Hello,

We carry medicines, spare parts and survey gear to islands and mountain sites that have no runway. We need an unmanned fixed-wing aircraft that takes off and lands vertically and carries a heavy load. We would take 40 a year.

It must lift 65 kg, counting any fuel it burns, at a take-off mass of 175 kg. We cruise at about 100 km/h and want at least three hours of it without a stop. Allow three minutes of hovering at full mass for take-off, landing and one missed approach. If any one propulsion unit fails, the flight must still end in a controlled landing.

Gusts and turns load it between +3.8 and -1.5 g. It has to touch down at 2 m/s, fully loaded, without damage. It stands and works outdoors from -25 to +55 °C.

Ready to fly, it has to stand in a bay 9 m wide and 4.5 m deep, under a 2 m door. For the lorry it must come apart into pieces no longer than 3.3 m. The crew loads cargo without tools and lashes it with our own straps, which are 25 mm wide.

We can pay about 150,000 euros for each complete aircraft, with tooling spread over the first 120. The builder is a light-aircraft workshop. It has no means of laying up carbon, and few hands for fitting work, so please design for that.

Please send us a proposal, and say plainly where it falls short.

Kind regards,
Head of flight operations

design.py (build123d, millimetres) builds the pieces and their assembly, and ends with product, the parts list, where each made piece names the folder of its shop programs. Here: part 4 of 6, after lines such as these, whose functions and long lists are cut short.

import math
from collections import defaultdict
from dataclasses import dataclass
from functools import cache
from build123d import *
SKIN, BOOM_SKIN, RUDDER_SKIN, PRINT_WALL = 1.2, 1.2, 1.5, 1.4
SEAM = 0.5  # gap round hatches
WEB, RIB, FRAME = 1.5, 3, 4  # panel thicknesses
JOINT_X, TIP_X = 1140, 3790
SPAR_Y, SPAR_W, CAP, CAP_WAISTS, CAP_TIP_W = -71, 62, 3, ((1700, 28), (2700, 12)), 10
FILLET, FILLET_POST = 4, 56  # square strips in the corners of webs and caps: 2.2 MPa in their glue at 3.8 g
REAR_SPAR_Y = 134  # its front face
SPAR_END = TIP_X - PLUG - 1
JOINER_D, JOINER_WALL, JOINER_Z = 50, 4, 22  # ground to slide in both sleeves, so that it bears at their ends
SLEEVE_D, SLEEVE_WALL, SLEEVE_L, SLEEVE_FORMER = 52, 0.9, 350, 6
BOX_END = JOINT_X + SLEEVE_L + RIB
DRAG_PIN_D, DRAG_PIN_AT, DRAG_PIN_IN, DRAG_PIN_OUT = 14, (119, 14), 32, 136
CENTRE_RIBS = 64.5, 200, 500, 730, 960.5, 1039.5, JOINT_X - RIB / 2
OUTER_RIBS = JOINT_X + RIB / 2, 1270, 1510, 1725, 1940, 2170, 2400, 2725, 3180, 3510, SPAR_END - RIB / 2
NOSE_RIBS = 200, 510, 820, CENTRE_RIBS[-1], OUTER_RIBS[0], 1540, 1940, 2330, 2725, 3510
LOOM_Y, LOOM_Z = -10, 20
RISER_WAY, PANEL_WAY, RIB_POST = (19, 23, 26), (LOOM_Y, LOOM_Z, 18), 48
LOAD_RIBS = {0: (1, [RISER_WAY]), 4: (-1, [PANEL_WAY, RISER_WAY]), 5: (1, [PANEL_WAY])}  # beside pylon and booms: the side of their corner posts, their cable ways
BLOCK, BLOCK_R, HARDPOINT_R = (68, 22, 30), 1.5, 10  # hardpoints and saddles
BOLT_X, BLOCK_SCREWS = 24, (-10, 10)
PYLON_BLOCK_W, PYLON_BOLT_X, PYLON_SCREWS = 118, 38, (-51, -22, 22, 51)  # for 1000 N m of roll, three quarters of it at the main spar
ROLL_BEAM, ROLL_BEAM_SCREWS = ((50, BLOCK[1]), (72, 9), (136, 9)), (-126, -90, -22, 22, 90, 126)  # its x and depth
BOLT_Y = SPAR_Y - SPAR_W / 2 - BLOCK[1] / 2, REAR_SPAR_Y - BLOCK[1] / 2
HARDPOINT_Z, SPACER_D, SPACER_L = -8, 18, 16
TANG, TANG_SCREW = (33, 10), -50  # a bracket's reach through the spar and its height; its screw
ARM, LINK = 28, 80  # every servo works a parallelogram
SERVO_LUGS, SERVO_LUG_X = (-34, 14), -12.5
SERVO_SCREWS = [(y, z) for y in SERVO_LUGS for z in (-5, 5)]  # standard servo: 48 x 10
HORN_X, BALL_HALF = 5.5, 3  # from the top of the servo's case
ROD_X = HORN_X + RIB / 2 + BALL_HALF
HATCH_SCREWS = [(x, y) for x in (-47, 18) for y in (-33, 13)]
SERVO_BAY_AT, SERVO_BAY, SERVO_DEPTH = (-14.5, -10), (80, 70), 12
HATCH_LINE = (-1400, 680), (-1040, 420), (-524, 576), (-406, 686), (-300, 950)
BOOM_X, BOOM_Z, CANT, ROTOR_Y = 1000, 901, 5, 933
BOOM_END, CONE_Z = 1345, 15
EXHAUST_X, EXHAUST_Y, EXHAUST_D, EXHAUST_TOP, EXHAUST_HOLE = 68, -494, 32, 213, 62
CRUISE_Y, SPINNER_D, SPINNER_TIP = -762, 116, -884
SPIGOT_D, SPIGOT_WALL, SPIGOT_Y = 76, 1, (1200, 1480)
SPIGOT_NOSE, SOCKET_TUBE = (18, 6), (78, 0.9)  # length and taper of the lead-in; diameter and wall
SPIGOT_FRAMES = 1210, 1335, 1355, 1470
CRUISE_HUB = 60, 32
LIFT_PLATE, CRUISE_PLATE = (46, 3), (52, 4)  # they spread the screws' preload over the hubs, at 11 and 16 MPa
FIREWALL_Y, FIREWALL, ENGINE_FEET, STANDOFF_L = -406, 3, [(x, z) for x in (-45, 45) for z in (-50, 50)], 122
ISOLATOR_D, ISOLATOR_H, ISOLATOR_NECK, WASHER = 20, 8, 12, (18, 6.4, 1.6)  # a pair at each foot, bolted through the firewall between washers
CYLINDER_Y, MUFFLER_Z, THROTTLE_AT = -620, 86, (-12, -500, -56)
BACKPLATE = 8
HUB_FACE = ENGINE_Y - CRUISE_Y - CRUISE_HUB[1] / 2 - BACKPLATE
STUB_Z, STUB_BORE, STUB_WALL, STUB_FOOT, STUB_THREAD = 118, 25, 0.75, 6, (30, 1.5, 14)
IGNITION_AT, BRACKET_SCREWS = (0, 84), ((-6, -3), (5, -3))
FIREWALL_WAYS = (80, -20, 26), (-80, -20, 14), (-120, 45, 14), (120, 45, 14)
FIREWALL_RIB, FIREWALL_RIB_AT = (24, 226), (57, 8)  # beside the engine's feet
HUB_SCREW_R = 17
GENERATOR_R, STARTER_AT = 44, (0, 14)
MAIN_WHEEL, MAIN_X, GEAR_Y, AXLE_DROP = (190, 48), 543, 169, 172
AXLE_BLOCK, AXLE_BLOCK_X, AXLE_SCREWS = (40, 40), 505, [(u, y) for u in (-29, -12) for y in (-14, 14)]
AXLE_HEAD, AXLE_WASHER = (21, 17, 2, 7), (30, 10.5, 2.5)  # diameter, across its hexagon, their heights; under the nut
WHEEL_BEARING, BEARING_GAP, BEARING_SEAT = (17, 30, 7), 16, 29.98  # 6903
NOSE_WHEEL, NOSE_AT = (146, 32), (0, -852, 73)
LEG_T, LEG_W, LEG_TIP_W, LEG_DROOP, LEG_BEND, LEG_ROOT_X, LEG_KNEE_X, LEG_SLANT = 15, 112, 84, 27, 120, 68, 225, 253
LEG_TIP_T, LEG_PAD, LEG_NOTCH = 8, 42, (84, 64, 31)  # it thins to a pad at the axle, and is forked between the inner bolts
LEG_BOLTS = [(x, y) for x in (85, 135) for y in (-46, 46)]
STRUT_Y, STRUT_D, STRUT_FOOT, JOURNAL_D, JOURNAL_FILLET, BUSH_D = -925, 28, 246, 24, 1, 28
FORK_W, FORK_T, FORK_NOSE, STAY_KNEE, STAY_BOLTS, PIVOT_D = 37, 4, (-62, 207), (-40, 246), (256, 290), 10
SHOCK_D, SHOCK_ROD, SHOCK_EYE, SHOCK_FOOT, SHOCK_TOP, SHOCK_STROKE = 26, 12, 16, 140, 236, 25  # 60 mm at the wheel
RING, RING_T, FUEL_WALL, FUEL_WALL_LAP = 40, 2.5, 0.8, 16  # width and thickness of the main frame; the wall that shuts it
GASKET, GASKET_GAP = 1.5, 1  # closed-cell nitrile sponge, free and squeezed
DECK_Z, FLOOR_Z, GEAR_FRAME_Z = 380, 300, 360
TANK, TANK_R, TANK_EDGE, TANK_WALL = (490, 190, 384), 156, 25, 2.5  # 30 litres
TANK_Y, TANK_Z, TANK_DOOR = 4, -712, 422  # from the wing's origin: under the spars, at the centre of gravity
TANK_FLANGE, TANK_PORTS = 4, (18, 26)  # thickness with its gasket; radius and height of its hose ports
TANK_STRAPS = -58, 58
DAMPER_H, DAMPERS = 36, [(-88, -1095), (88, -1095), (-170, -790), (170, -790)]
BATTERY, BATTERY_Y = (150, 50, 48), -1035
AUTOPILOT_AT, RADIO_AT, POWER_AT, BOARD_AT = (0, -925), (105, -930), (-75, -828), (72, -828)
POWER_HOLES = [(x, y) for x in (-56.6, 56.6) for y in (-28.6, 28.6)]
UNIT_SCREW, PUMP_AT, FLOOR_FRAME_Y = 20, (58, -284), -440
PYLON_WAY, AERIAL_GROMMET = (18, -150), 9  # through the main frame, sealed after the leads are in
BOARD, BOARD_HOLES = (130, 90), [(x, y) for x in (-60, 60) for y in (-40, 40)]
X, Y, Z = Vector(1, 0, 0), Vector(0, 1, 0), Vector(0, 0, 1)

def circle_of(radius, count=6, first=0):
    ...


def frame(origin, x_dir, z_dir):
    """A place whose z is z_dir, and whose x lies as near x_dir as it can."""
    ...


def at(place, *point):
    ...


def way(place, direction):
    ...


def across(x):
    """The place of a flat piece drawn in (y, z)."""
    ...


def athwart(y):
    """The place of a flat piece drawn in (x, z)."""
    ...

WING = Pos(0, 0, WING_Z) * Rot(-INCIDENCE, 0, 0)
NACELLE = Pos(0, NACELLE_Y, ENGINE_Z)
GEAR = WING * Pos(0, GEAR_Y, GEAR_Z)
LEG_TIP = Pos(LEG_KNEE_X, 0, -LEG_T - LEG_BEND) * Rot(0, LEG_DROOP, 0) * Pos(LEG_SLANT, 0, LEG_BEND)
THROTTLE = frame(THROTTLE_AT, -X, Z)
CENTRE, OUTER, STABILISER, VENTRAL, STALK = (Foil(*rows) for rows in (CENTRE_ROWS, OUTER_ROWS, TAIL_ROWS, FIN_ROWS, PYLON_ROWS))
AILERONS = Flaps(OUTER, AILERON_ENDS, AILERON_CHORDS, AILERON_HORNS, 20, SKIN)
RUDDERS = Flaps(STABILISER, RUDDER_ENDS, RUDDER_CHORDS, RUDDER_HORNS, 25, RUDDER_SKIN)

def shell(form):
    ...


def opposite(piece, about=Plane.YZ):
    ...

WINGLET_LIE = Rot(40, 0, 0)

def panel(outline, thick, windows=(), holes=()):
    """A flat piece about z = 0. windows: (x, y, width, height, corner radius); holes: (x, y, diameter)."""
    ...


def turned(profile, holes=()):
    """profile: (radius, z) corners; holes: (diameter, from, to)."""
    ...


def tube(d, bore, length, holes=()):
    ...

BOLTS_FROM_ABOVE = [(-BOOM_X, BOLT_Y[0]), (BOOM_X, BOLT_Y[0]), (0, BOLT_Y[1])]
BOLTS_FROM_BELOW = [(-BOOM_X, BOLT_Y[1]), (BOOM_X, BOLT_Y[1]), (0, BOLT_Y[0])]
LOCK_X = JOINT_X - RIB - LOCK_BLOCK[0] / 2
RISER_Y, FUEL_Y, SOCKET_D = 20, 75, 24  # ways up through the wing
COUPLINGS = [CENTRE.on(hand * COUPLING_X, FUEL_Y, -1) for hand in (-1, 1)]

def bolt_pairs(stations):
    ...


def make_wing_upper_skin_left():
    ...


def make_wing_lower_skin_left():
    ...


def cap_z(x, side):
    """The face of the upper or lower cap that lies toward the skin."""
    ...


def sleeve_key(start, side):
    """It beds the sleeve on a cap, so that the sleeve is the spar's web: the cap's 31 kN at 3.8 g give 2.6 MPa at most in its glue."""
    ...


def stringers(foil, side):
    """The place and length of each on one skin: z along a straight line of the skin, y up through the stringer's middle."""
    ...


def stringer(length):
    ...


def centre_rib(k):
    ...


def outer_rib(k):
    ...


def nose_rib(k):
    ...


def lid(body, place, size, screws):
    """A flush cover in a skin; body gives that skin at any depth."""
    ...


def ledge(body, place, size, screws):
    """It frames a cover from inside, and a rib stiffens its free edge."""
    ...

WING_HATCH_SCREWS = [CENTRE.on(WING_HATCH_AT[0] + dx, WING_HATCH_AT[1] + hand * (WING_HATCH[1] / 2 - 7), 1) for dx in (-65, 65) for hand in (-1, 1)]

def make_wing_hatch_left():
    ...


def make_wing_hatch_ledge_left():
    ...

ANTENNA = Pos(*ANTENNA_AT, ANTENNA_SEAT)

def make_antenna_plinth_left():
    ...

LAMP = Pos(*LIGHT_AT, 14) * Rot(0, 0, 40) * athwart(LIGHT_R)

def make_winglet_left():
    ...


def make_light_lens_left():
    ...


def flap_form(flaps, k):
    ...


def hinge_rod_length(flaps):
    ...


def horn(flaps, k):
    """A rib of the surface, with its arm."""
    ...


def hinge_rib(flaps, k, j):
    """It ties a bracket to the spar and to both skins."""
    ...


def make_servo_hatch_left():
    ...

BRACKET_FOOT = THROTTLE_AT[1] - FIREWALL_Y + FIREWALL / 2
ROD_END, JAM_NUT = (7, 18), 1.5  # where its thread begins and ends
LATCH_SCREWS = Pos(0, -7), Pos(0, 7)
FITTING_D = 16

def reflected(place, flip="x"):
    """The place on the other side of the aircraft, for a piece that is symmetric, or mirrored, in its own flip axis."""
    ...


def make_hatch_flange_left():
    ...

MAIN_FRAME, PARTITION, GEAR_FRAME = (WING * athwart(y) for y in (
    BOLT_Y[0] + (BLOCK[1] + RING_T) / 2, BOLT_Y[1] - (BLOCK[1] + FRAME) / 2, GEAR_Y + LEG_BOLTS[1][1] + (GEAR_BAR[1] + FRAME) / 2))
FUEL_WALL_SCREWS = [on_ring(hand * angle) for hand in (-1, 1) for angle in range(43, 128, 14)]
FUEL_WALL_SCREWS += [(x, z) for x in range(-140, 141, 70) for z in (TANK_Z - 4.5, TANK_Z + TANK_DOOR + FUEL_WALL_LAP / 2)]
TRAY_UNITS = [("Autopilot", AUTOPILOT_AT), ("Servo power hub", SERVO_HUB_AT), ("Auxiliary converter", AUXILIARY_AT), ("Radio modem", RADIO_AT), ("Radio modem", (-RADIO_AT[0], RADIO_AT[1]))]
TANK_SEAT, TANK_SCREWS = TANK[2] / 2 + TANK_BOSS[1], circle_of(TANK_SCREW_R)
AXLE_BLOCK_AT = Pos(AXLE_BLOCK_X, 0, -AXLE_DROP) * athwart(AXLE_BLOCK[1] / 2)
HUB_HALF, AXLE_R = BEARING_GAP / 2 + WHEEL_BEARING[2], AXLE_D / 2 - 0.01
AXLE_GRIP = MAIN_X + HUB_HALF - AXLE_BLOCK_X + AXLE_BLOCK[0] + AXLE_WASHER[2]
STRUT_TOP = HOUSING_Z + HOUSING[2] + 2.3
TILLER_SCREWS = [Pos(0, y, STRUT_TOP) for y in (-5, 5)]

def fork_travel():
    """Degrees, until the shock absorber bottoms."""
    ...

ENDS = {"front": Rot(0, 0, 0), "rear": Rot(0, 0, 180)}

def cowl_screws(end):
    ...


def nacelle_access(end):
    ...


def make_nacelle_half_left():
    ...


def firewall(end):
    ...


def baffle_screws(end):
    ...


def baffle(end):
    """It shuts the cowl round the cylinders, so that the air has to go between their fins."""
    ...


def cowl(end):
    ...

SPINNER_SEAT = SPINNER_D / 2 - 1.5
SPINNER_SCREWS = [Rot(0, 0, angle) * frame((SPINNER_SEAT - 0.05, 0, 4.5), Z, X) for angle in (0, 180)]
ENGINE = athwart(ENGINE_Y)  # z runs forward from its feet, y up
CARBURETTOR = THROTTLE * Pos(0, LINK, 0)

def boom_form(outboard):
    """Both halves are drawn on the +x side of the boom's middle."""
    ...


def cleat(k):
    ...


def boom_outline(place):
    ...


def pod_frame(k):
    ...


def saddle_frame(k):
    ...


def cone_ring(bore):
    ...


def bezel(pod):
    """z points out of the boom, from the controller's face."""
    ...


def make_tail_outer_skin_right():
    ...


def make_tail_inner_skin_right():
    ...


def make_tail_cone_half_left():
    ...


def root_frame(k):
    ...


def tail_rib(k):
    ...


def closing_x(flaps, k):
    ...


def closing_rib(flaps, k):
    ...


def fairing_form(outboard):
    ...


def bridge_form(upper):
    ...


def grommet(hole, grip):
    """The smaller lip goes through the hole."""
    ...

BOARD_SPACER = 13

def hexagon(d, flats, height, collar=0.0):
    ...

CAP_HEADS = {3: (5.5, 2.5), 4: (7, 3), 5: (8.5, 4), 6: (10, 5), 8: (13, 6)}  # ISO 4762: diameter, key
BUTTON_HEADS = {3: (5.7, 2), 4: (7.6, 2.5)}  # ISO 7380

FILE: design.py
SMALL_WASHERS = {3: (7, 3.2, 0.5), 5: (10, 5.3, 1)}  # ISO 7089


def socket_screw(d, length, button=False):
    head, key = (BUTTON_HEADS if button else CAP_HEADS)[d]
    top = [(head / 2, d / 12), (0.45 * head, 0.22 * d), (0.24 * head, 0.55 * d)] if button else [(head / 2, 0.9 * d), (0.45 * head, d)]
    with BuildPart() as part:
        add(turned([(0, -length), (d / 2 - 0.4, -length), (d / 2, 0.4 - length), (d / 2, 0), (head / 2, 0), *top, (0, top[-1][1])]))
        with BuildSketch(Plane.XY.offset(top[-1][1])):
            RegularPolygon(key / 2, 6, major_radius=False)
        extrude(amount=-0.55 * top[-1][1], mode=Mode.SUBTRACT)
    return part.part


def tapping_screw(length):
    with BuildPart() as part:
        add(turned([(0, -length), (0.3, -length), (1.45, 2.3 - length), (1.45, 0), (2.75, 0), (2.75, 1.4), (1.8, 2.4), (0, 2.4)]))
        with BuildSketch(Plane.XY.offset(2.4)):
            Rectangle(3, 0.7)
            Rectangle(0.7, 3)
        extrude(amount=-1.2, mode=Mode.SUBTRACT)
    return part.part


# ---------------------------------------------------------------- members of families, and other hands

def make_wing_upper_skin_right():
    return opposite(make_wing_upper_skin_left())


def make_wing_lower_skin_right():
    return opposite(make_wing_lower_skin_left())


def make_centre_lower_sleeve_key():
    return sleeve_key(JOINT_X - SLEEVE_L, -1)


def make_centre_upper_sleeve_key():
    return sleeve_key(JOINT_X - SLEEVE_L, 1)


def make_outer_lower_sleeve_key():
    return sleeve_key(JOINT_X, -1)


def make_outer_upper_sleeve_key():
    return sleeve_key(JOINT_X, 1)


def make_stringer_220():
    return stringer(220)


def make_stringer_680():
    return stringer(680)


def make_stringer_1115():
    return stringer(1115)


def make_stringer_1590():
    return stringer(1590)


def make_stringer_2045():
    return stringer(2045)


def make_centre_rib_1():
    return centre_rib(0)


def make_centre_rib_2():
    return centre_rib(1)


def make_centre_rib_3():
    return centre_rib(2)


def make_centre_rib_4():
    return centre_rib(3)


def make_centre_rib_5():
    return centre_rib(4)


def make_centre_rib_6():
    return centre_rib(5)


def make_centre_rib_7():
    return centre_rib(6)


def make_outer_rib_1():
    return outer_rib(0)


def make_outer_rib_2():
    return outer_rib(1)


def make_outer_rib_3():
    return outer_rib(2)


def make_outer_rib_4():
    return outer_rib(3)


def make_outer_rib_5():
    return outer_rib(4)


def make_outer_rib_6():
    return outer_rib(5)


def make_outer_rib_7():
    return outer_rib(6)


def make_outer_rib_8():
    return outer_rib(7)


def make_outer_rib_9():
    return outer_rib(8)


def make_outer_rib_10():
    return outer_rib(9)


def make_outer_rib_11():
    return outer_rib(10)


def make_nose_rib_1():
    return nose_rib(0)


def make_nose_rib_2():
    return nose_rib(1)


def make_nose_rib_3():
    return nose_rib(2)


def make_nose_rib_4():
    return nose_rib(3)


def make_nose_rib_5():
    return nose_rib(4)


def make_nose_rib_6():
    return nose_rib(5)


def make_nose_rib_7():
    return nose_rib(6)


def make_nose_rib_8():
    return nose_rib(7)


def make_nose_rib_9():
    return nose_rib(8)


def make_nose_rib_10():
    return nose_rib(9)


def make_wing_closing_rib_1():
    return closing_rib(AILERONS, 0)


def make_wing_closing_rib_2():
    return closing_rib(AILERONS, 1)


def make_wing_hatch_right():
    return opposite(make_wing_hatch_left())


def make_wing_hatch_ledge_right():
    return opposite(make_wing_hatch_ledge_left())


def make_antenna_plinth_right():
    return opposite(make_antenna_plinth_left())


def make_winglet_right():
    return opposite(make_winglet_left())


def make_light_lens_right():
    return opposite(make_light_lens_left())


@cache
def make_inner_aileron_shell_a():
    return shell(flap_form(AILERONS, 0))


def make_inner_aileron_shell_b():
    return opposite(make_inner_aileron_shell_a(), Plane.XY)


def make_inner_aileron_horn():
    return horn(AILERONS, 0)


@cache
def make_outer_aileron_shell_a():
    return shell(flap_form(AILERONS, 1))


def make_outer_aileron_shell_b():
    return opposite(make_outer_aileron_shell_a(), Plane.XY)


def make_outer_aileron_horn():
    return horn(AILERONS, 1)


@cache
def make_lower_ruddervator_shell_a():
    return shell(flap_form(RUDDERS, 0))


def make_lower_ruddervator_shell_b():
    return opposite(make_lower_ruddervator_shell_a(), Plane.XY)


def make_lower_ruddervator_horn():
    return horn(RUDDERS, 0)


@cache
def make_upper_ruddervator_shell_a():
    return shell(flap_form(RUDDERS, 1))


def make_upper_ruddervator_shell_b():
    return opposite(make_upper_ruddervator_shell_a(), Plane.XY)


def make_upper_ruddervator_horn():
    return horn(RUDDERS, 1)


def make_aileron_hinge_rib_1():
    return hinge_rib(AILERONS, 0, 0)


def make_aileron_hinge_rib_2():
    return hinge_rib(AILERONS, 0, 1)


def make_aileron_hinge_rib_3():
    return hinge_rib(AILERONS, 0, 2)


def make_aileron_hinge_rib_4():
    return hinge_rib(AILERONS, 1, 0)


def make_aileron_hinge_rib_5():
    return hinge_rib(AILERONS, 1, 1)


def make_aileron_hinge_rib_6():
    return hinge_rib(AILERONS, 1, 2)


def make_ruddervator_hinge_rib_1():
    return hinge_rib(RUDDERS, 0, 0)


def make_ruddervator_hinge_rib_2():
    return hinge_rib(RUDDERS, 0, 1)


def make_ruddervator_hinge_rib_3():
    return hinge_rib(RUDDERS, 0, 2)


def make_ruddervator_hinge_rib_4():
    return hinge_rib(RUDDERS, 1, 0)


def make_ruddervator_hinge_rib_5():
    return hinge_rib(RUDDERS, 1, 1)


def make_ruddervator_hinge_rib_6():
    return hinge_rib(RUDDERS, 1, 2)


def make_servo_hatch_right():
    return opposite(make_servo_hatch_left())


def make_hatch_flange_right():
    return opposite(make_hatch_flange_left())


def make_grommet_14():
    return grommet(14, FIREWALL)


def make_grommet_9():
    return grommet(AERIAL_GROMMET, RING_T)


def make_grommet_26():
    return grommet(26, FIREWALL)


def make_grommet_30():
    return grommet(30, RIB)


def make_nacelle_half_right():
    return opposite(make_nacelle_half_left())


def make_front_firewall():
    return firewall("front")


def make_front_cowl():
    return cowl("front")


def make_front_baffle():
    return baffle("front")


def make_front_nacelle_hatch():
    return lid(*nacelle_access("front"))


def make_front_nacelle_ledge():
    return ledge(*nacelle_access("front"))


def make_rear_firewall():
    return firewall("rear")


def make_rear_cowl():
    return cowl("rear")


def make_rear_baffle():
    return baffle("rear")


def make_rear_nacelle_hatch():
    return lid(*nacelle_access("rear"))


def make_rear_nacelle_ledge():
    return ledge(*nacelle_access("rear"))


@cache
def make_boom_outer_half_left():
    return shell(boom_form(True))


def make_boom_outer_half_right():
    return opposite(make_boom_outer_half_left())


@cache
def make_boom_inner_half_right():
    return shell(boom_form(False))


def make_boom_inner_half_left():
    return opposite(make_boom_inner_half_right())


def make_hatch_cleat_1():
    return cleat(0)


def make_hatch_cleat_2():
    return cleat(1)


def make_hatch_cleat_3():
    return cleat(2)


def make_pod_frame_1():
    return pod_frame(0)


def make_pod_frame_2():
    return pod_frame(1)


def make_pod_frame_3():
    return pod_frame(2)


def make_pod_frame_4():
    return pod_frame(3)


def make_front_saddle_frame():
    return saddle_frame(0)


def make_rear_saddle_frame():
    return saddle_frame(1)


def make_socket_frame():
    return panel(boom_outline(Pos(0, 0, CONE_Z) * athwart(SPIGOT_FRAMES[0])), FRAME, holes=[(0, 0, SOCKET_TUBE[0] + 0.2)])


def make_socket_mouth_frame():
    return cone_ring(SOCKET_TUBE[0])


def make_spigot_frame():
    return cone_ring(SPIGOT_D)


def make_front_bezel():
    return bezel("front")


def make_rear_bezel():
    return bezel("rear")


def make_tail_outer_skin_left():
    return opposite(make_tail_outer_skin_right())


def make_tail_inner_skin_left():
    return opposite(make_tail_inner_skin_right())


def make_tail_cone_half_right():
    return opposite(make_tail_cone_half_left())


def make_tail_root_frame_1():
    return root_frame(0)


def make_tail_closing_rib_1():
    return closing_rib(RUDDERS, 0)


def make_tail_root_frame_2():
    return root_frame(1)


def make_tail_closing_rib_2():
    return closing_rib(RUDDERS, 1)


def make_tail_rib_1():
    return tail_rib(0)


def make_tail_rib_2():
    return tail_rib(1)


def make_tail_rib_3():
    return tail_rib(2)


def make_tail_rib_4():
    return tail_rib(3)


def make_tail_rib_5():
    return tail_rib(4)


@cache
def make_tail_fairing_inner_left():
    return shell(fairing_form(False))


def make_tail_fairing_inner_right():
    return opposite(make_tail_fairing_inner_left())


@cache
def make_tail_fairing_outer_left():
    return shell(fairing_form(True))


def make_tail_fairing_outer_right():
    return opposite(make_tail_fairing_outer_left())


def make_bridge_lower_shell():
    return shell(bridge_form(False))


def make_bridge_upper_shell():
    return shell(bridge_form(True))


def make_screw_m3x8():
    return socket_screw(3, 8, True)


def make_screw_m3x10():
    return socket_screw(3, 10)


def make_screw_m3x12():
    return socket_screw(3, 12)


def make_screw_m4x12():
    return socket_screw(4, 12, True)


def make_screw_m4x30():
    return socket_screw(4, 30)


def make_screw_m5x12():
    return socket_screw(5, 12)


def make_screw_m5x16():
    return socket_screw(5, 16)


def make_screw_m5x45():
    return socket_screw(5, 45)


def make_screw_m5x55():
    return socket_screw(5, 55)


def make_screw_m6x16():
    return socket_screw(6, 16)


def make_screw_m6x20():
    return socket_screw(6, 20)


def make_screw_m6x35():
    return socket_screw(6, 35)


def make_screw_m6x45():
    return socket_screw(6, 45)


def make_screw_m8x30():
    return socket_screw(8, 30)


def make_screw_m8x60():
    return socket_screw(8, 60)


def make_tapping_screw():
    return tapping_screw(9.5)


def make_lock_nut_m3():
    return hexagon(3, 5.5, 2.4, 4)


def make_lock_nut_m5():
    return hexagon(5, 8, 4.7, 6.2)


def make_lock_nut_m6():
    return hexagon(6, 10, 5.2, 7)


def make_lock_nut_m10():
    return hexagon(10, 16, 8.4, 11.4)


def make_washer_m3():
    return tube(*SMALL_WASHERS[3])


def make_washer_m5():
    return tube(*SMALL_WASHERS[5])


def make_washer_m6():
    return tube(*WASHER)


def make_washer_m10():
    return tube(*AXLE_WASHER)


def make_thin_nut_m3():
    return hexagon(3, 5.5, JAM_NUT)


def make_thin_nut_m16():
    return hexagon(FITTING_D, 24, 8)


# ---------------------------------------------------------------- where each copy goes, what holds it, and in which order

PLACES, BODIES, SPOT = defaultdict(list), defaultdict(list, airframe=[]), {}
JOINS, JOINTS, LOOPS, STOPS, DRIVES = [], [], [], [], []
OVER = Rot(180, 0, 0)
UP, AFT = way(WING, Z), way(WING, Y)
SERVO_DRIVE = {"rated": 2.5, "peak": 6.8, "speed": 300}
MOTOR_DRIVE = {"rated": 15.4, "peak": 22.5, "speed": 4350 * 6}  # 18.7 and 27.3 kPa of shear in an air gap 128 across and 32 high
ENGINE_DRIVE = {"rated": 11, "peak": 12.5, "speed": 6500 * 6}  # its fixed-pitch propeller turns 5000 rpm standing, and 6500 at 45 m/s


@dataclass(frozen=True)
class Side:
    """Everything is laid out for one side; the other reflects it."""
    name: str
    mirrored: bool = False

    def v(self, vector):
        x, y, z = Vector(vector)
        return [-x if self.mirrored else x, y, z]

    def put(self, piece, place=Pos(), glue=(), body=None, flip="x"):
        piece = piece.format(self.name)
        PLACES[piece].append(reflected(place, flip) if self.mirrored else place)
        copy = f"{piece}-{len(PLACES[piece])}"
        SPOT[copy] = PLACES[piece][-1]
        join(copy, glue)
        if body:
            BODIES[body].append(copy)
        return copy

    def flat(self, piece, place, glue=(), body=None):
        return self.put(piece, place, glue, body, "z")

    def step(self, copies, direction, travel):
        return {"put": [copies] if isinstance(copies, str) else copies, "from": self.v(Vector(direction).normalized()), "travel": travel}

    def path(self, copy, *moves):
        return {"put": [copy], "path": [self.v(move) for move in moves]}

    def group(self, name, steps, direction, travel):
        return [{"group": name, "steps": steps}, self.step("@" + name, direction, travel)]

    def screws(self, piece, places, body=None, travel=30):
        ways = defaultdict(list)
        for copy in [self.put(piece, place, body=body) for place in places]:
            ways[tuple(round(v, 5) for v in way(SPOT[copy], Z))].append(copy)
        return [along(copies, travel) for copies in ways.values()]

    def hinge(self, name, spot, axis, travel=None, on="airframe"):
        JOINTS.append({"name": name, "type": "hinge", "on": on, "moves": name, "at": self.v(spot), "axis": self.v(axis), **({"range": [-travel, travel]} if travel else {})})


LEFT, RIGHT = Side("left"), Side("right", True)
put, step, path, group, screws = LEFT.put, LEFT.step, LEFT.path, LEFT.group, LEFT.screws


def join(copy, others, how="glue"):
    JOINS.extend([copy, other, how] for other in ([others] if isinstance(others, str) else others))


def first(*copies):
    return {"put": list(copies)}


def along(copies, travel, sense=1):
    """It comes in along its own z."""
    return step(copies, way(SPOT[copies if isinstance(copies, str) else copies[0]], Z * sense), travel)


def fit_servo(side, name, case, linkage):
    """A servo that works the joint of that name: the steps that mount it, and those that link it up."""
    arm, link, axis = f"{name} servo", f"{name} pushrod", way(linkage, X)
    servo = [side.put("Servo case", case, flip="z"), side.put("Servo output", linkage, body=arm, flip="y")]
    pins = [linkage * Pos(ROD_X, y, -ARM) for y in (0, LINK)]
    side.hinge(arm, linkage.position, axis)
    side.hinge(link, pins[0].position, axis, on=arm)
    LOOPS.append({"between": [link, name], "at": side.v(pins[1].position), "axis": side.v(axis)})
    DRIVES.append({"joint": name, "by": servo, **SERVO_DRIVE})
    mount = [side.step(servo, way(case, X if name == "nose steering" else Z), 50)]
    lugs = [case * frame((SERVO_LUG_X + 2.5, *spot), Y, X) for spot in SERVO_SCREWS]
    if name == "nose steering":
        mount += side.screws("Screw M3x12", lugs, travel=14) + side.screws("Lock nut M3", [lug * Pos(0, 0, -2.5 - FRAME) * OVER for lug in lugs], travel=6)
    else:
        mount += side.screws("Tapping screw", lugs, travel=12)
    steps = [first(side.put("Steering link" if name == "nose steering" else "Pushrod", pins[0] * frame((0, ROD_END[0] + 2, 0), X, Y), body=link))]
    for end, body in ((pins[0], arm), (pins[1] * OVER, name)):
        steps += side.screws("Thin nut M3", [end * frame((0, ROD_END[1] + JAM_NUT, 0), Z, -Y)], link, 20)
        steps.append(side.step([side.put("Rod end", end, body=link), side.put("Rod end ball", end, body=body)], way(end, -Y), 20))
    steps = side.group(link, steps, axis, 20)
    for pin, body in zip(pins, (arm, name)):
        steps += side.screws("Screw M3x10, thread lock", [pin * frame((BALL_HALF, 0, 0), Y, X)], body, 12)
    return mount, steps


def fit_flaps(side, base, flaps, kinds, spar, skins):
    """The steps that hang the surfaces on their spar, and those that fit the servos once the skins are closed."""
    hinged, steps, family = [], [], kinds[0].split()[1].capitalize()
    for k, kind in enumerate(kinds):
        name, place = f"{side.name} {kind.lower()}", base * flaps.place(flaps.horns[k])
        axis, up = way(place, X), way(place, Z)
        side.hinge(name, place.position, axis, flaps.travel)
        lower = side.flat(f"{kind} shell {'A' if side.mirrored else 'B'}", place * flaps.sweep().inverse(), body=name)
        upper = side.flat(f"{kind} shell {'B' if side.mirrored else 'A'}", place * flaps.sweep().inverse(), lower, name)
        start = flaps.along(k, sum(flaps.span(k)) / 2) - hinge_rod_length(flaps) / 2
        pin = side.put(f"{family} hinge rod", place * across(start), [lower, upper], name)
        inside = [first(pin), side.step(side.flat(f"{kind} horn", place * across(0), [pin, lower, upper], name), axis, 450)]
        ribs = [side.flat(f"{family} hinge rib {3 * k + j + 1}", base * flaps.beside(k, j), [spar, *skins]) for j in range(3)]
        for x, rib, travel in zip(flaps.brackets(k), ribs, (-70, 450, 70)):
            inside.append(side.step(side.flat("Hinge bracket", base * flaps.hinge(x) * across(0), [spar, rib]), axis * travel, abs(travel)))
        surface, aft = [first(lower), *side.group(f"{name} rod", inside, up, 60), side.step(upper, up, 40)], way(base * flaps.hinge(0), Y)
        hung = [side.step(ribs, way(base * flaps.hinge(0), Z), 40), *side.group(name, surface, aft, TANG[0] + 10)]
        bolts = [base * flaps.beside(k, j, -FRAME / 2) * Pos(TANG_SCREW, 0) * (Pos() if k else OVER) for j in range(3)]
        hung += side.screws("Screw M3x12", bolts, travel=14)
        for piece, depth in (("Washer M3", FRAME + RIB), ("Lock nut M3", FRAME + RIB + SMALL_WASHERS[3][2])):
            hung += side.screws(piece, [bolt * Pos(0, 0, -depth) * OVER for bolt in bolts], travel=6)
        hinged = hung + hinged
        case, linkage = (base * spot for spot in flaps.servo(k))
        mount, link_up = fit_servo(side, name, case, linkage)
        steps.append(side.step(side.put("Servo frame", case * Pos(*SERVO_BAY_AT), skins[0]), way(base, -Z), 30))
        steps += side.group(f"{name} hatch", [first(side.put(f"Servo hatch {'right' if side.mirrored else 'left'}", case)), *mount], way(case, -Z), 40)
        steps += side.screws("Tapping screw", [case * Pos(x, y, -SERVO_DEPTH) * OVER for x, y in HATCH_SCREWS]) + link_up
    return [first(spar), *hinged], steps


def fit_block(side, piece, place, onto, thick, sense=1):
    """A hardpoint, bonded and screwed to the front (1) or back (-1) of a web."""
    copy = side.put(piece, place, onto)
    size, stations = (5, BLOCK_SCREWS) if "hardpoint" in piece else (6, ROLL_BEAM_SCREWS if piece == "Roll beam" else PYLON_SCREWS)
    heads = [place * frame((x, sense * (BLOCK[1] / 2 + thick), BLOCK[2] / 2), X, Y * sense) for x in stations]
    steps = [side.step(copy, way(place, Y * -sense), 40)]
    if size == 6:
        steps += side.screws("Washer M6", heads)
        heads = [head * Pos(0, 0, WASHER[2]) for head in heads]
    return copy, steps + side.screws(f"Screw M{size}x16, thread lock", heads)


def fit_fillet(side, piece, cap, face, start, y, glue):
    """In a corner under the upper (1) or over the lower (-1) cap, whose place is given."""
    return side.put(piece, cap * across(start + 1) * Pos(y, -face * (CAP + FILLET) / 2), glue)


def fit_box_fillets(side, piece, seats, start, webs, caps):
    reach = (SPAR_W - FILLET) / 2 - WEB
    return [side.step([fit_fillet(side, piece, seat, face, start, y, [web, cap]) for y, web in zip((-reach, reach), webs)], UP * face, 20)
            for face, seat, cap in zip((-1, 1), seats, caps)]


def fit_diaphragm(side, x, webs):
    return side.step(side.flat("Spar diaphragm", WING * Pos(0, SPAR_Y, (cap_z(x, 1) + cap_z(x, -1)) / 2) * across(x), webs), AFT, 80)


def fit_grommet(hole, place, wall):
    copy = put(f"Grommet {hole}", place)
    join(copy, wall, "snap")
    return along(copy, 20)


def fit_sleeve(side, name, start, webs, caps):
    axis = WING * Pos(0, SPAR_Y, JOINER_Z) * across(start)
    sleeve = side.put("Joiner sleeve", axis)
    formers = [side.flat("Sleeve former", axis * Pos(0, 0, x), [sleeve, *webs]) for x in (SLEEVE_FORMER / 2, SLEEVE_L - SLEEVE_FORMER / 2)]
    steps = [first(sleeve), *(side.step(former, X * sense, 20) for former, sense in zip(formers, (-1, 1)))]
    for level, sense, cap in zip(("lower", "upper"), (-1, 1), caps):
        steps.append(side.step(side.put(f"{name.capitalize()} {level} sleeve key", axis * Rot(0, 0, 90 - 90 * sense), [sleeve, cap]), UP * sense, 30))
    return side.group(f"{side.name} {name} sleeve", steps, AFT, 100)


def fit_stringers(side, foil, face, skin):
    return [side.step(side.put(f"Stringer {length}", WING * place, skin), way(WING * place, Y * face), 30) for place, length in stringers(foil, face)]


def fit_rib_posts(side, ribs, web, rear):
    ends = (web, SPAR_Y + (SPAR_W + FILLET) / 2, JOINER_Z), (rear, REAR_SPAR_Y - FILLET / 2, DRAG_PIN_AT[1])
    return [side.put("Rib post", WING * Pos(CENTRE_RIBS[k] + hand * (RIB + FILLET) / 2, y, z - RIB_POST / 2), [ribs[k], spar])
            for k, (hand, _) in LOAD_RIBS.items() for spar, y, z in ends]

def fit_centre_wing():
    lower = put("Centre lower skin", WING)
    upper = put("Centre upper skin", WING, lower)
    webs = [put("Centre spar web", WING * athwart(SPAR_Y + face * (SPAR_W - WEB) / 2)) for face in (-1, 1)]
    seats = [WING * Pos(0, SPAR_Y, cap_z(0, face) - face * CAP / 2) for face in (-1, 1)]
    caps = [put("Centre spar cap", seat, [*webs, skin]) for seat, skin in zip(seats, (lower, upper))]
    rear = put("Centre rear spar", WING * athwart(REAR_SPAR_Y + RIB / 2), [lower, upper])
    spars, spacers = {BOLT_Y[0]: [first(webs[0])], BOLT_Y[1]: [first(rear)]}, []
    for x, y in BOLTS_FROM_ABOVE + BOLTS_FROM_BELOW:
        kinds = ("Plain hardpoint", "Tapped hardpoint") if x else ("Plain pylon block", "Roll beam")
        hardpoint, steps = fit_block(LEFT, kinds[(x, y) in BOLTS_FROM_BELOW], WING * Pos(x, y, HARDPOINT_Z), *((webs[0], WEB) if y < 0 else (rear, RIB)))
        spars[y] += steps
        spacers += [put("Wing spacer", WING * Pos(*spot, HARDPOINT_Z - SPACER_L), hardpoint) for spot in bolt_pairs([(x, y)])]
    main, ribs, posts, locks, ledges, plugs, outside, under, over = spars[BOLT_Y[0]], [], [], [], [], [], [], [], []
    for side in (LEFT, RIGHT):
        main += fit_sleeve(side, "centre", JOINT_X - SLEEVE_L, webs, caps)
        main += [fit_diaphragm(side, x, webs) for x in (ROLL_BEAM[-1][0] + RIB, JOINT_X - SLEEVE_L - RIB / 2)]  # the second stops the joiner
        under += fit_stringers(side, CENTRE, -1, lower)
        over += fit_stringers(side, CENTRE, 1, upper)
        ribs += [side.flat(f"Nose rib {k + 1}", WING * across(x), [webs[0], lower, upper]) for k, x in enumerate(NOSE_RIBS) if x < JOINT_X]
        ribs += [side.flat(f"Centre rib {k + 1}", WING * across(x), [webs[1], rear, lower, upper]) for k, x in enumerate(CENTRE_RIBS)]
        posts += fit_rib_posts(side, ribs[-len(CENTRE_RIBS):], webs[1], rear)
        locks.append(side.put("Lock block", WING * Pos(LOCK_X, DRAG_PIN_AT[0]), [rear, ribs[-1]]))
        plugs.append(along(side.put("Loom connector", WING * Pos(0, LOOM_Y, LOOM_Z) * across(JOINT_X), ribs[-1]), 40))
        plugs.append(along(side.put("Loom connector", WING * CENTRE.on(BOOM_X, RISER_Y, -1), lower), 40))
        ledges.append(side.put("Wing hatch ledge {}", WING, upper))
        outside += [side.step(side.put("Wing hatch {}", WING), UP, 40), *side.screws("Tapping screw", [WING * screw for screw in WING_HATCH_SCREWS])]
        antenna = [first(side.put("Antenna plinth {}", WING * ANTENNA, upper)), along(side.put("Satellite antenna", WING * ANTENNA), 30)]
        antenna += side.screws("Screw M3x8, thread lock", [WING * ANTENNA * Pos(x, 0, -3) * OVER for x in (-UNIT_SCREW, UNIT_SCREW)])
        outside += side.group(f"{side.name} antenna", antenna, UP, 50)
    plugs.append(along(put("Pylon connector", WING * CENTRE.on(0, RISER_Y, -1), lower), 80))
    plugs += [along(put("Fuel coupling", WING * place, lower), 80) for place in COUPLINGS]
    main += [step(webs[1], AFT, 30), *fit_box_fillets(LEFT, "Centre spar fillet", seats, -JOINT_X, webs, caps), step(caps[0], -UP, 30), step(caps[1], UP, 30)]
    nacelle, last = fit_nacelle([lower, upper])
    steps = [first(lower), step(put("Centre nose strip", WING, [lower, upper]), UP + AFT, 40), *group("main spar", main, UP, 120)]
    steps += [*group("rear spar", spars[BOLT_Y[1]], UP, 120), step([each["put"][0] for each in under], UP, 120), step(ribs, UP, 120), step(posts, UP, 120), step(locks, UP, 120), *over]
    steps += [*group("upper skin", [first(upper), step(ledges, -UP, 90)], UP, 120), *nacelle, step(spacers, -UP, 80), *plugs, *outside]
    return steps, last


def fit_outer_panel(side):
    lower = side.put("Wing lower skin {}", WING)
    upper = side.put("Wing upper skin {}", WING, lower)
    boxes = [side.flat("Joiner box web", WING * athwart(SPAR_Y + face * (SPAR_W - WEB) / 2)) for face in (-1, 1)]
    web, caps, seats = side.flat("Outer spar web", WING * athwart(SPAR_Y)), [], []
    for face, skin in ((-1, lower), (1, upper)):
        root, tip = cap_z(JOINT_X, face), cap_z(SPAR_END, face)
        slope = Rot(0, math.degrees(math.atan2(root - tip, SPAR_END - JOINT_X)), 0)
        seats.append(WING * Pos(JOINT_X, SPAR_Y, root - face * CAP / 2) * slope)
        caps.append(side.flat("Outer spar cap", seats[-1], [*boxes, web, skin]))
    rear = side.flat("Outer rear spar", WING * AILERONS.spar(), [lower, upper])
    sleeve_steps = fit_sleeve(side, "outer", JOINT_X, boxes, caps)
    ribs = [side.flat(f"Outer rib {k + 1}", WING * across(x), [boxes[1] if k < 2 else web, rear, lower, upper]) for k, x in enumerate(OUTER_RIBS)]
    noses = [side.flat(f"Nose rib {k + 1}", WING * across(x), [boxes[0] if x < BOX_END else web, lower, upper]) for k, x in enumerate(NOSE_RIBS) if x > JOINT_X]
    closers = [side.flat(f"Wing closing rib {k + 1}", WING * across(closing_x(AILERONS, k)), [rear, lower, upper]) for k in (0, 1)]
    pin = side.put("Drag pin", WING * frame((JOINT_X - DRAG_PIN_IN, *DRAG_PIN_AT), Z, X), ribs[:2])
    joiner = side.put("Wing joiner", WING * Pos(0, SPAR_Y, JOINER_Z) * across(JOINT_X - SLEEVE_L + SEAM / 2))
    hinged, servos = fit_flaps(side, WING, AILERONS, ("Inner aileron", "Outer aileron"), rear, [lower, upper])
    diaphragm, fillets = fit_diaphragm(side, BOX_END - RIB / 2, [*boxes, web]), []
    for y in (-(WEB + FILLET) / 2, (WEB + FILLET) / 2):
        strips = [fit_fillet(side, "Outer spar fillet", seat, face, BOX_END - JOINT_X, y, [web, cap]) for face, seat, cap in zip((-1, 1), seats, caps)]
        strips.append(side.put("Spar post", WING * Pos(BOX_END + FILLET / 2, SPAR_Y + y, JOINER_Z - FILLET_POST / 2), [web, *diaphragm["put"]]))
        fillets.append(side.step(strips, AFT * y, 40))
    bones = [first(boxes[0]), *sleeve_steps, diaphragm, side.step(boxes[1], AFT, 30), *fit_box_fillets(side, "Joiner box fillet", seats, 0, boxes, caps),
             side.step(caps[0], -UP, 30), side.step(web, UP, 100), side.step(caps[1], UP, 30), *fillets,
             side.step(ribs, AFT, 80), side.step(noses, -AFT, 80), *side.group(f"{side.name} aileron spar", hinged, AFT, 120), side.step(closers, AFT, 120),
             side.step(pin, -X, DRAG_PIN_OUT + 10), *fit_stringers(side, OUTER, -1, lower), *fit_stringers(side, OUTER, 1, upper)]
    tip = side.put("Winglet {}", WING * WINGLET_LIE.inverse(), [lower, upper])
    light = [first(tip), along(side.put("Tip lamp", WING * LAMP, tip), 60), side.step(side.put("Light lens {}", WING, tip), way(WING * LAMP, Z), 90)]
    steps = [first(lower), side.step(side.put("Wing nose strip {}", WING, [lower, upper]), UP + AFT, 40)]
    steps += [*side.group(f"{side.name} panel frame", bones, UP, 120), side.step(upper, UP, 120), *side.group(f"{side.name} winglet", light, X, 40)]
    steps = [side.step(joiner, X, SLEEVE_L + 10), *side.group(f"{side.name} wing panel", steps + servos, X, SLEEVE_L + 20)]
    return steps + side.screws("Screw M6x35, thread lock", [WING * Pos(LOCK_X, DRAG_PIN_AT[0]) * OVER], travel=60)


def fit_engine(end, skins):
    base, crank, throttle = NACELLE * ENDS[end], f"{end} propeller", f"{end} throttle"
    wall, engine = base * athwart(FIREWALL_Y), base * ENGINE
    hub, ahead = engine * Pos(0, 0, HUB_FACE), way(engine, Z)
    LEFT.hinge(crank, hub.position, -Y)  # the rear engine is timed to run left-handed, so both take the same propeller
    LEFT.hinge(throttle, (base * CARBURETTOR).position, way(base * THROTTLE, X), 37.5)
    parts = [put("Engine crankcase", engine), put("Engine crankshaft", engine, body=crank), put("Engine muffler", engine), put("Engine throttle", base * CARBURETTOR, body=throttle)]
    DRIVES.append({"joint": crank, "by": parts[:2], **ENGINE_DRIVE})
    mount, link_up = fit_servo(LEFT, throttle, base * THROTTLE, base * THROTTLE)
    plate = put(f"{end.capitalize()} firewall", wall, skins)
    steps = [first(plate), *(fit_grommet(d, wall * Pos(x, z), plate) for x, z, d in FIREWALL_WAYS)]
    behind = base * Pos(0, FIREWALL_Y + (FIREWALL + FIREWALL_RIB[0]) / 2, FIREWALL_RIB_AT[1])
    steps.append(step([put("Firewall rib", behind * across(hand * FIREWALL_RIB_AT[0]), plate) for hand in (-1, 1)], -ahead, 30))
    for piece, (x, z) in (("Ignition module", IGNITION_AT), ("Starter controller", STARTER_AT)):
        steps.append(along(put(piece, wall * Pos(x, z, -FIREWALL / 2) * Rot(180, 0, 90)), 30))
        steps += screws("Screw M3x10, thread lock", [wall * Pos(x + dx, z, FIREWALL / 2) for dx in (-UNIT_SCREW, UNIT_SCREW)])
    steps += group(f"{throttle} bracket", [first(put("Throttle bracket", base * THROTTLE)), *mount], ahead, 30)
    steps += screws("Tapping screw", [base * THROTTLE * frame((x, BRACKET_FOOT - FIREWALL, z), X, -Y) for x, z in BRACKET_SCREWS])
    fronts, backs = ([wall * Pos(*foot) * turn * Pos(0, 0, FIREWALL / 2) for foot in ENGINE_FEET] for turn in (Pos(), OVER))
    for seats, last in ((fronts, "Engine standoff"), (backs, "Screw M6x35, thread lock")):
        for piece, z in (("Rubber mount", 0), ("Washer M6", ISOLATOR_H), (last, ISOLATOR_H + WASHER[2])):
            steps += screws(piece, [seat * Pos(0, 0, z) for seat in seats], travel=40)
    steps += [step(parts, ahead, 120), *screws("Screw M6x16, thread lock", [engine * Pos(*foot, 8) for foot in ENGINE_FEET]), *link_up]
    wrap = put("Exhaust wrap", engine)
    join(wrap, parts[2], "tie")  # wound on, and its ends bound with stainless wire
    steps.append({"put": [wrap], "in_place": "wound"})
    cowling = [first(put(f"{end.capitalize()} cowl", base)), step(put(f"{end.capitalize()} baffle", base * athwart(CYLINDER_Y)), -ahead, 230)]
    cowling += screws("Tapping screw", [base * screw for screw in baffle_screws(end)])
    cowling = group(f"{end} cowl", cowling, ahead, 380) + screws("Tapping screw", [NACELLE * screw for screw in cowl_screws(end)])
    cowling += [along([put("Exhaust stub", base * Pos(x, EXHAUST_Y, STUB_Z)) for x in (-EXHAUST_X, EXHAUST_X)], 60)]  # wire-locked to each other
    nose = [along(put("Spinner backplate", hub, body=crank), 50), step(put("Cruise propeller", frame(at(base, 0, CRUISE_Y, 0), X, -Y), body=crank), ahead, 50)]
    plate = hub * Pos(0, 0, BACKPLATE + CRUISE_HUB[1] + CRUISE_PLATE[1] / 2)
    nose.append(along(put("Cruise clamp plate", plate, body=crank), 20))
    nose += screws("Screw M5x55, thread lock", [plate * Pos(x, y, CRUISE_PLATE[1] / 2) for x, y in circle_of(HUB_SCREW_R)], crank, 70)
    nose += [along(put("Spinner", hub, body=crank), 70), *screws("Screw M3x8, thread lock", [hub * screw * Pos(0, 0, SPINNER_D / 2 - SPINNER_SEAT + 0.05) for screw in SPINNER_SCREWS], crank)]
    return group(f"{end} engine", steps, X, 400), cowling, nose


def fit_nacelle(wing):
    halves = [RIGHT.put("Nacelle half {}", NACELLE, wing)]
    halves.append(LEFT.put("Nacelle half {}", NACELLE, wing + halves))
    inside, outside, last = [], [], []
    for end in ENDS:
        engine, cowling, nose = fit_engine(end, halves)
        inside += [path(put(f"{end.capitalize()} nacelle ledge", NACELLE, halves), Z * -40, X * 300), *engine]
        outside += cowling
        last += [step(put(f"{end.capitalize()} nacelle hatch", NACELLE), Z, 40), *screws("Tapping screw", [NACELLE * screw for screw in nacelle_access(end)[3]]), *nose]
    return [step(halves[0], -X, JOINT_X + 20), *inside, step(halves[1], X, JOINT_X + 20), *outside], last


def fit_wheel(side, name, piece, hub, on=None):
    side.hinge(name, hub.position, X, on=on or "airframe")
    tyre = side.put(piece, hub, body=name)
    steps = [first(tyre)]
    for place in (hub * OVER, hub):
        rings = [side.put(f"Wheel bearing {which}", place * Pos(0, 0, BEARING_GAP / 2), body=body) for which, body in (("inner", on), ("outer", name))]
        join(rings[1], tyre, "press")
        steps.append(along(rings, 40))
    steps.insert(2, along(side.put("Bearing spacer", hub * Pos(0, 0, -BEARING_GAP / 2), body=on), 50))
    return steps


def fit_main_leg(side):
    hub, name = GEAR * Pos(0, 0, -AXLE_DROP) * across(MAIN_X), f"{side.name} wheel"
    steps = [first(side.put("Main leg", GEAR, flip="y")), side.step(side.flat("Axle block", GEAR * AXLE_BLOCK_AT * Pos(0, 0, AXLE_BLOCK[1] * side.mirrored)), -UP, 40)]
    steps += side.screws("Screw M6x20, thread lock", [GEAR * LEG_TIP * Pos(*spot, LEG_TIP_T) for spot in AXLE_SCREWS])
    axle = fit_wheel(side, name, "Main wheel", hub) + [along(side.put("Main axle", hub * Pos(0, 0, HUB_HALF)), 130)]
    axle.append(along(side.put("Axle collar", hub * Pos(0, 0, -HUB_HALF) * OVER), 100))
    nut = hub * Pos(0, 0, HUB_HALF - AXLE_GRIP) * OVER
    steps += side.group(name, axle, X, 70) + side.screws("Washer M10", [nut * Pos(0, 0, -AXLE_WASHER[2])]) + side.screws("Lock nut M10", [nut])
    return side.group(f"{side.name} leg", steps, X, 260) + side.screws("Screw M8x30, thread lock", [GEAR * Pos(x, y, -LEG_T) * OVER for x, y in LEG_BOLTS], travel=100)


def fit_nose_leg():
    leg, fork, shock, ram, strut = "nose steering", "nose fork", "nose shock", "nose shock rod", Pos(0, STRUT_Y)
    hub, foot = Pos(*NOSE_AT) * across(0), strut * Pos(0, 0, SHOCK_FOOT)

    def bolts(piece, nut, spots, inside, body):
        half = inside / 2 + FORK_T
        return screws(piece, [strut * across(half) * Pos(*spot) for spot in spots], body, 70) + screws(nut, [strut * across(-half) * Pos(*spot) * OVER for spot in spots], body)

    def plates(piece, inside, body):
        return [step(put(piece, strut * across(hand * (inside + FORK_T) / 2), body=body), X * hand, 40) for hand in (-1, 1)]

    def sleeve(piece, spot, inside, body):
        return along(put(piece, strut * across(-inside / 2) * Pos(*spot), body=body), 50)

    damper = [put("Shock cylinder", foot, body=shock), put("Shock rod", foot, body=ram)]
    LEFT.hinge(fork, at(strut, 0, *FORK_NOSE), X, on=leg)
    JOINTS[-1] |= {"range": [0, fork_travel()], "holds_by": "load"}
    STOPS.extend({"joint": fork, "at": angle, "between": damper} for angle in JOINTS[-1]["range"])
    LEFT.hinge(shock, at(strut, Z * SHOCK_TOP), X, on=leg)
    JOINTS.append({"name": ram, "type": "slide", "on": shock, "moves": ram, "at": list(foot.position), "axis": list(Z), "range": [0, SHOCK_STROKE]})
    LOOPS.append({"between": [ram, fork], "at": list(foot.position), "axis": list(X)})
    steps = [first(put("Nose strut", strut, body=leg)), *plates("Fork stay", STRUT_D, leg), *bolts("Screw M6x45", "Lock nut M6", [(0, z) for z in STAY_BOLTS], STRUT_D, leg)]
    steps += group(shock, [first(*damper), sleeve("Stay spacer", (0, SHOCK_TOP), STRUT_D, leg)], -Z, 40) + bolts("Screw M5x45", "Lock nut M5", [(0, SHOCK_TOP)], STRUT_D, leg)
    steps += [sleeve("Fork sleeve", spot, FORK_W, fork) for spot in (FORK_NOSE, (0, SHOCK_FOOT))] + plates("Fork plate", FORK_W, fork)
    steps += bolts("Screw M5x55, thread lock", "Lock nut M5", [FORK_NOSE, (0, SHOCK_FOOT)], FORK_W, fork)
    axle = fit_wheel(LEFT, "nose wheel", "Nose wheel", hub, fork) + [along(put("Nose axle", hub * Pos(0, 0, -FORK_W / 2), body=fork), 50)]
    axle += [along(put("Axle washer", place * Pos(0, 0, HUB_HALF), body=fork), 20) for place in (hub, hub * OVER)]
    steps += group("nose wheel", axle, Y - Z, 150) + screws("Screw M6x16, thread lock", [place * Pos(0, 0, FORK_W / 2 + FORK_T) for place in (hub, hub * OVER)], fork)
    steps = group("nose leg", steps, -Z, 230) + [along(put("Steering tiller", strut * Pos(0, 0, STRUT_TOP + RIB / 2), body=leg), 450)]
    return steps + screws("Screw M4x12, thread lock", [strut * screw * Pos(0, 0, RIB) for screw in TILLER_SCREWS], leg)


TRAY = Pos(0, 0, DECK_Z + FRAME + DAMPER_H + RIB)  # its top
TANK_AT = WING * Pos(0, TANK_Y, TANK_Z + TANK[2] / 2)


def tie(side, piece, place, *held):
    copy = side.put(piece, place)
    join(copy, held, "tie")  # drawn tight and closed by hook and loop
    return {"put": [copy], "in_place": "tied"}


def fit_avionics():
    tray = put("Avionics tray", TRAY * Pos(0, 0, -RIB / 2))
    batteries = [put("Avionics battery", TRAY * Pos(0, BATTERY_Y + hand * BATTERY[1] / 2)) for hand in (-1, 1)]
    posts, lugs = ([TRAY * Pos(*spot) * Pos(*hole) for hole in holes] for spot, holes in ((BOARD_AT, BOARD_HOLES), (POWER_AT, POWER_HOLES)))
    units = [put(piece, TRAY * Pos(*spot)) for piece, spot in (*TRAY_UNITS, ("Power unit", POWER_AT))] + [put("Board spacer", post) for post in posts]
    feet = posts + [TRAY * Pos(x, y + dy) for _, (x, y) in TRAY_UNITS for dy in (-UNIT_SCREW, UNIT_SCREW)]
    steps = [first(tray), step(units, Z, 30), *screws("Screw M3x8, thread lock", [foot * Pos(0, 0, -RIB) * OVER for foot in feet])]
    steps += screws("Screw M3x10, thread lock", [lug * Pos(0, 0, 2.5) for lug in lugs]) + screws("Lock nut M3", [lug * Pos(0, 0, -RIB) * OVER for lug in lugs])
    steps += [along(put("Distribution board", TRAY * Pos(*BOARD_AT, BOARD_SPACER)), 40), *screws("Screw M3x8, thread lock", [post * Pos(0, 0, BOARD_SPACER + 1.6) for post in posts])]
    steps += [*(along(battery, 60) for battery in batteries), tie(LEFT, "Battery strap", TRAY * Pos(0, BATTERY_Y, (BATTERY[2] - RIB) / 2) * across(0), tray, *batteries)]
    return group("avionics", steps, Z, 450) + screws("Screw M4x12, thread lock", [TRAY * Pos(*spot) for spot in DAMPERS])


def fit_latch(side, piece, place):
    copy = side.put(piece, place, flip="y")
    steps = [along(copy, 40), *side.screws("Screw M3x8, thread lock", [place * screw * Pos(0, 0, 2) for screw in LATCH_SCREWS])]
    return copy, steps + side.screws("Lock nut M3", [place * screw * Pos(0, 0, -SKIN - 0.05) * OVER for screw in LATCH_SCREWS])


def fit_tank(tank_floor):
    """Through the cargo hatch and the main frame; its hoses are clamped and its straps closed through the fuel hatch."""
    tank = put("Fuel tank", TANK_AT)
    seat = TANK_AT * Pos(0, 0, TANK_SEAT)
    nuts = [put("Rivet nut", seat * Pos(*spot)) for spot in TANK_SCREWS]
    for nut in nuts:
        join(nut, tank, "stake")
    steps = [first(tank), along(nuts, 30), along(put("Tank fitting", seat), TANK[2] + 10)]
    steps += screws("Screw M4x12, thread lock", [seat * Pos(*spot, TANK_FLANGE) for spot in TANK_SCREWS])
    steps = [{"group": "tank", "steps": steps}, path("@tank", AFT * -540, Z * 220, Y * -400, Z * 600)]
    straps = [tie(LEFT, "Tank strap", TANK_AT * Pos(0, 0, -RIB / 2) * athwart(y), tank) for y in TANK_STRAPS]
    join(tank_floor, [strap["put"][0] for strap in straps])  # bonded under the floor, so that they stay when undone
    sheet = put("Fuel wall", MAIN_FRAME * Pos(0, 0, (RING_T + FUEL_WALL) / 2 + GASKET_GAP))
    gasket = put("Fuel wall gasket", MAIN_FRAME * Pos(0, 0, RING_T / 2 + GASKET_GAP - GASKET / 2), sheet)
    wall = [{"group": "fuel wall", "steps": [first(sheet), step(gasket, AFT, 20)]}, path("@fuel wall", AFT * -20, Z * 12, Y * -420, Z * 210, Y * -400, Z * 600)]
    heads = [put("Screw M3x8, thread lock", MAIN_FRAME * Pos(*spot, RING_T / 2 + GASKET_GAP + FUEL_WALL)) for spot in FUEL_WALL_SCREWS]
    return [*steps, *straps, *wall, *(path(head, AFT * -20, Vector(0, *HATCH_LINE[3]) - SPOT[head].position, Y * -1000) for head in heads)]
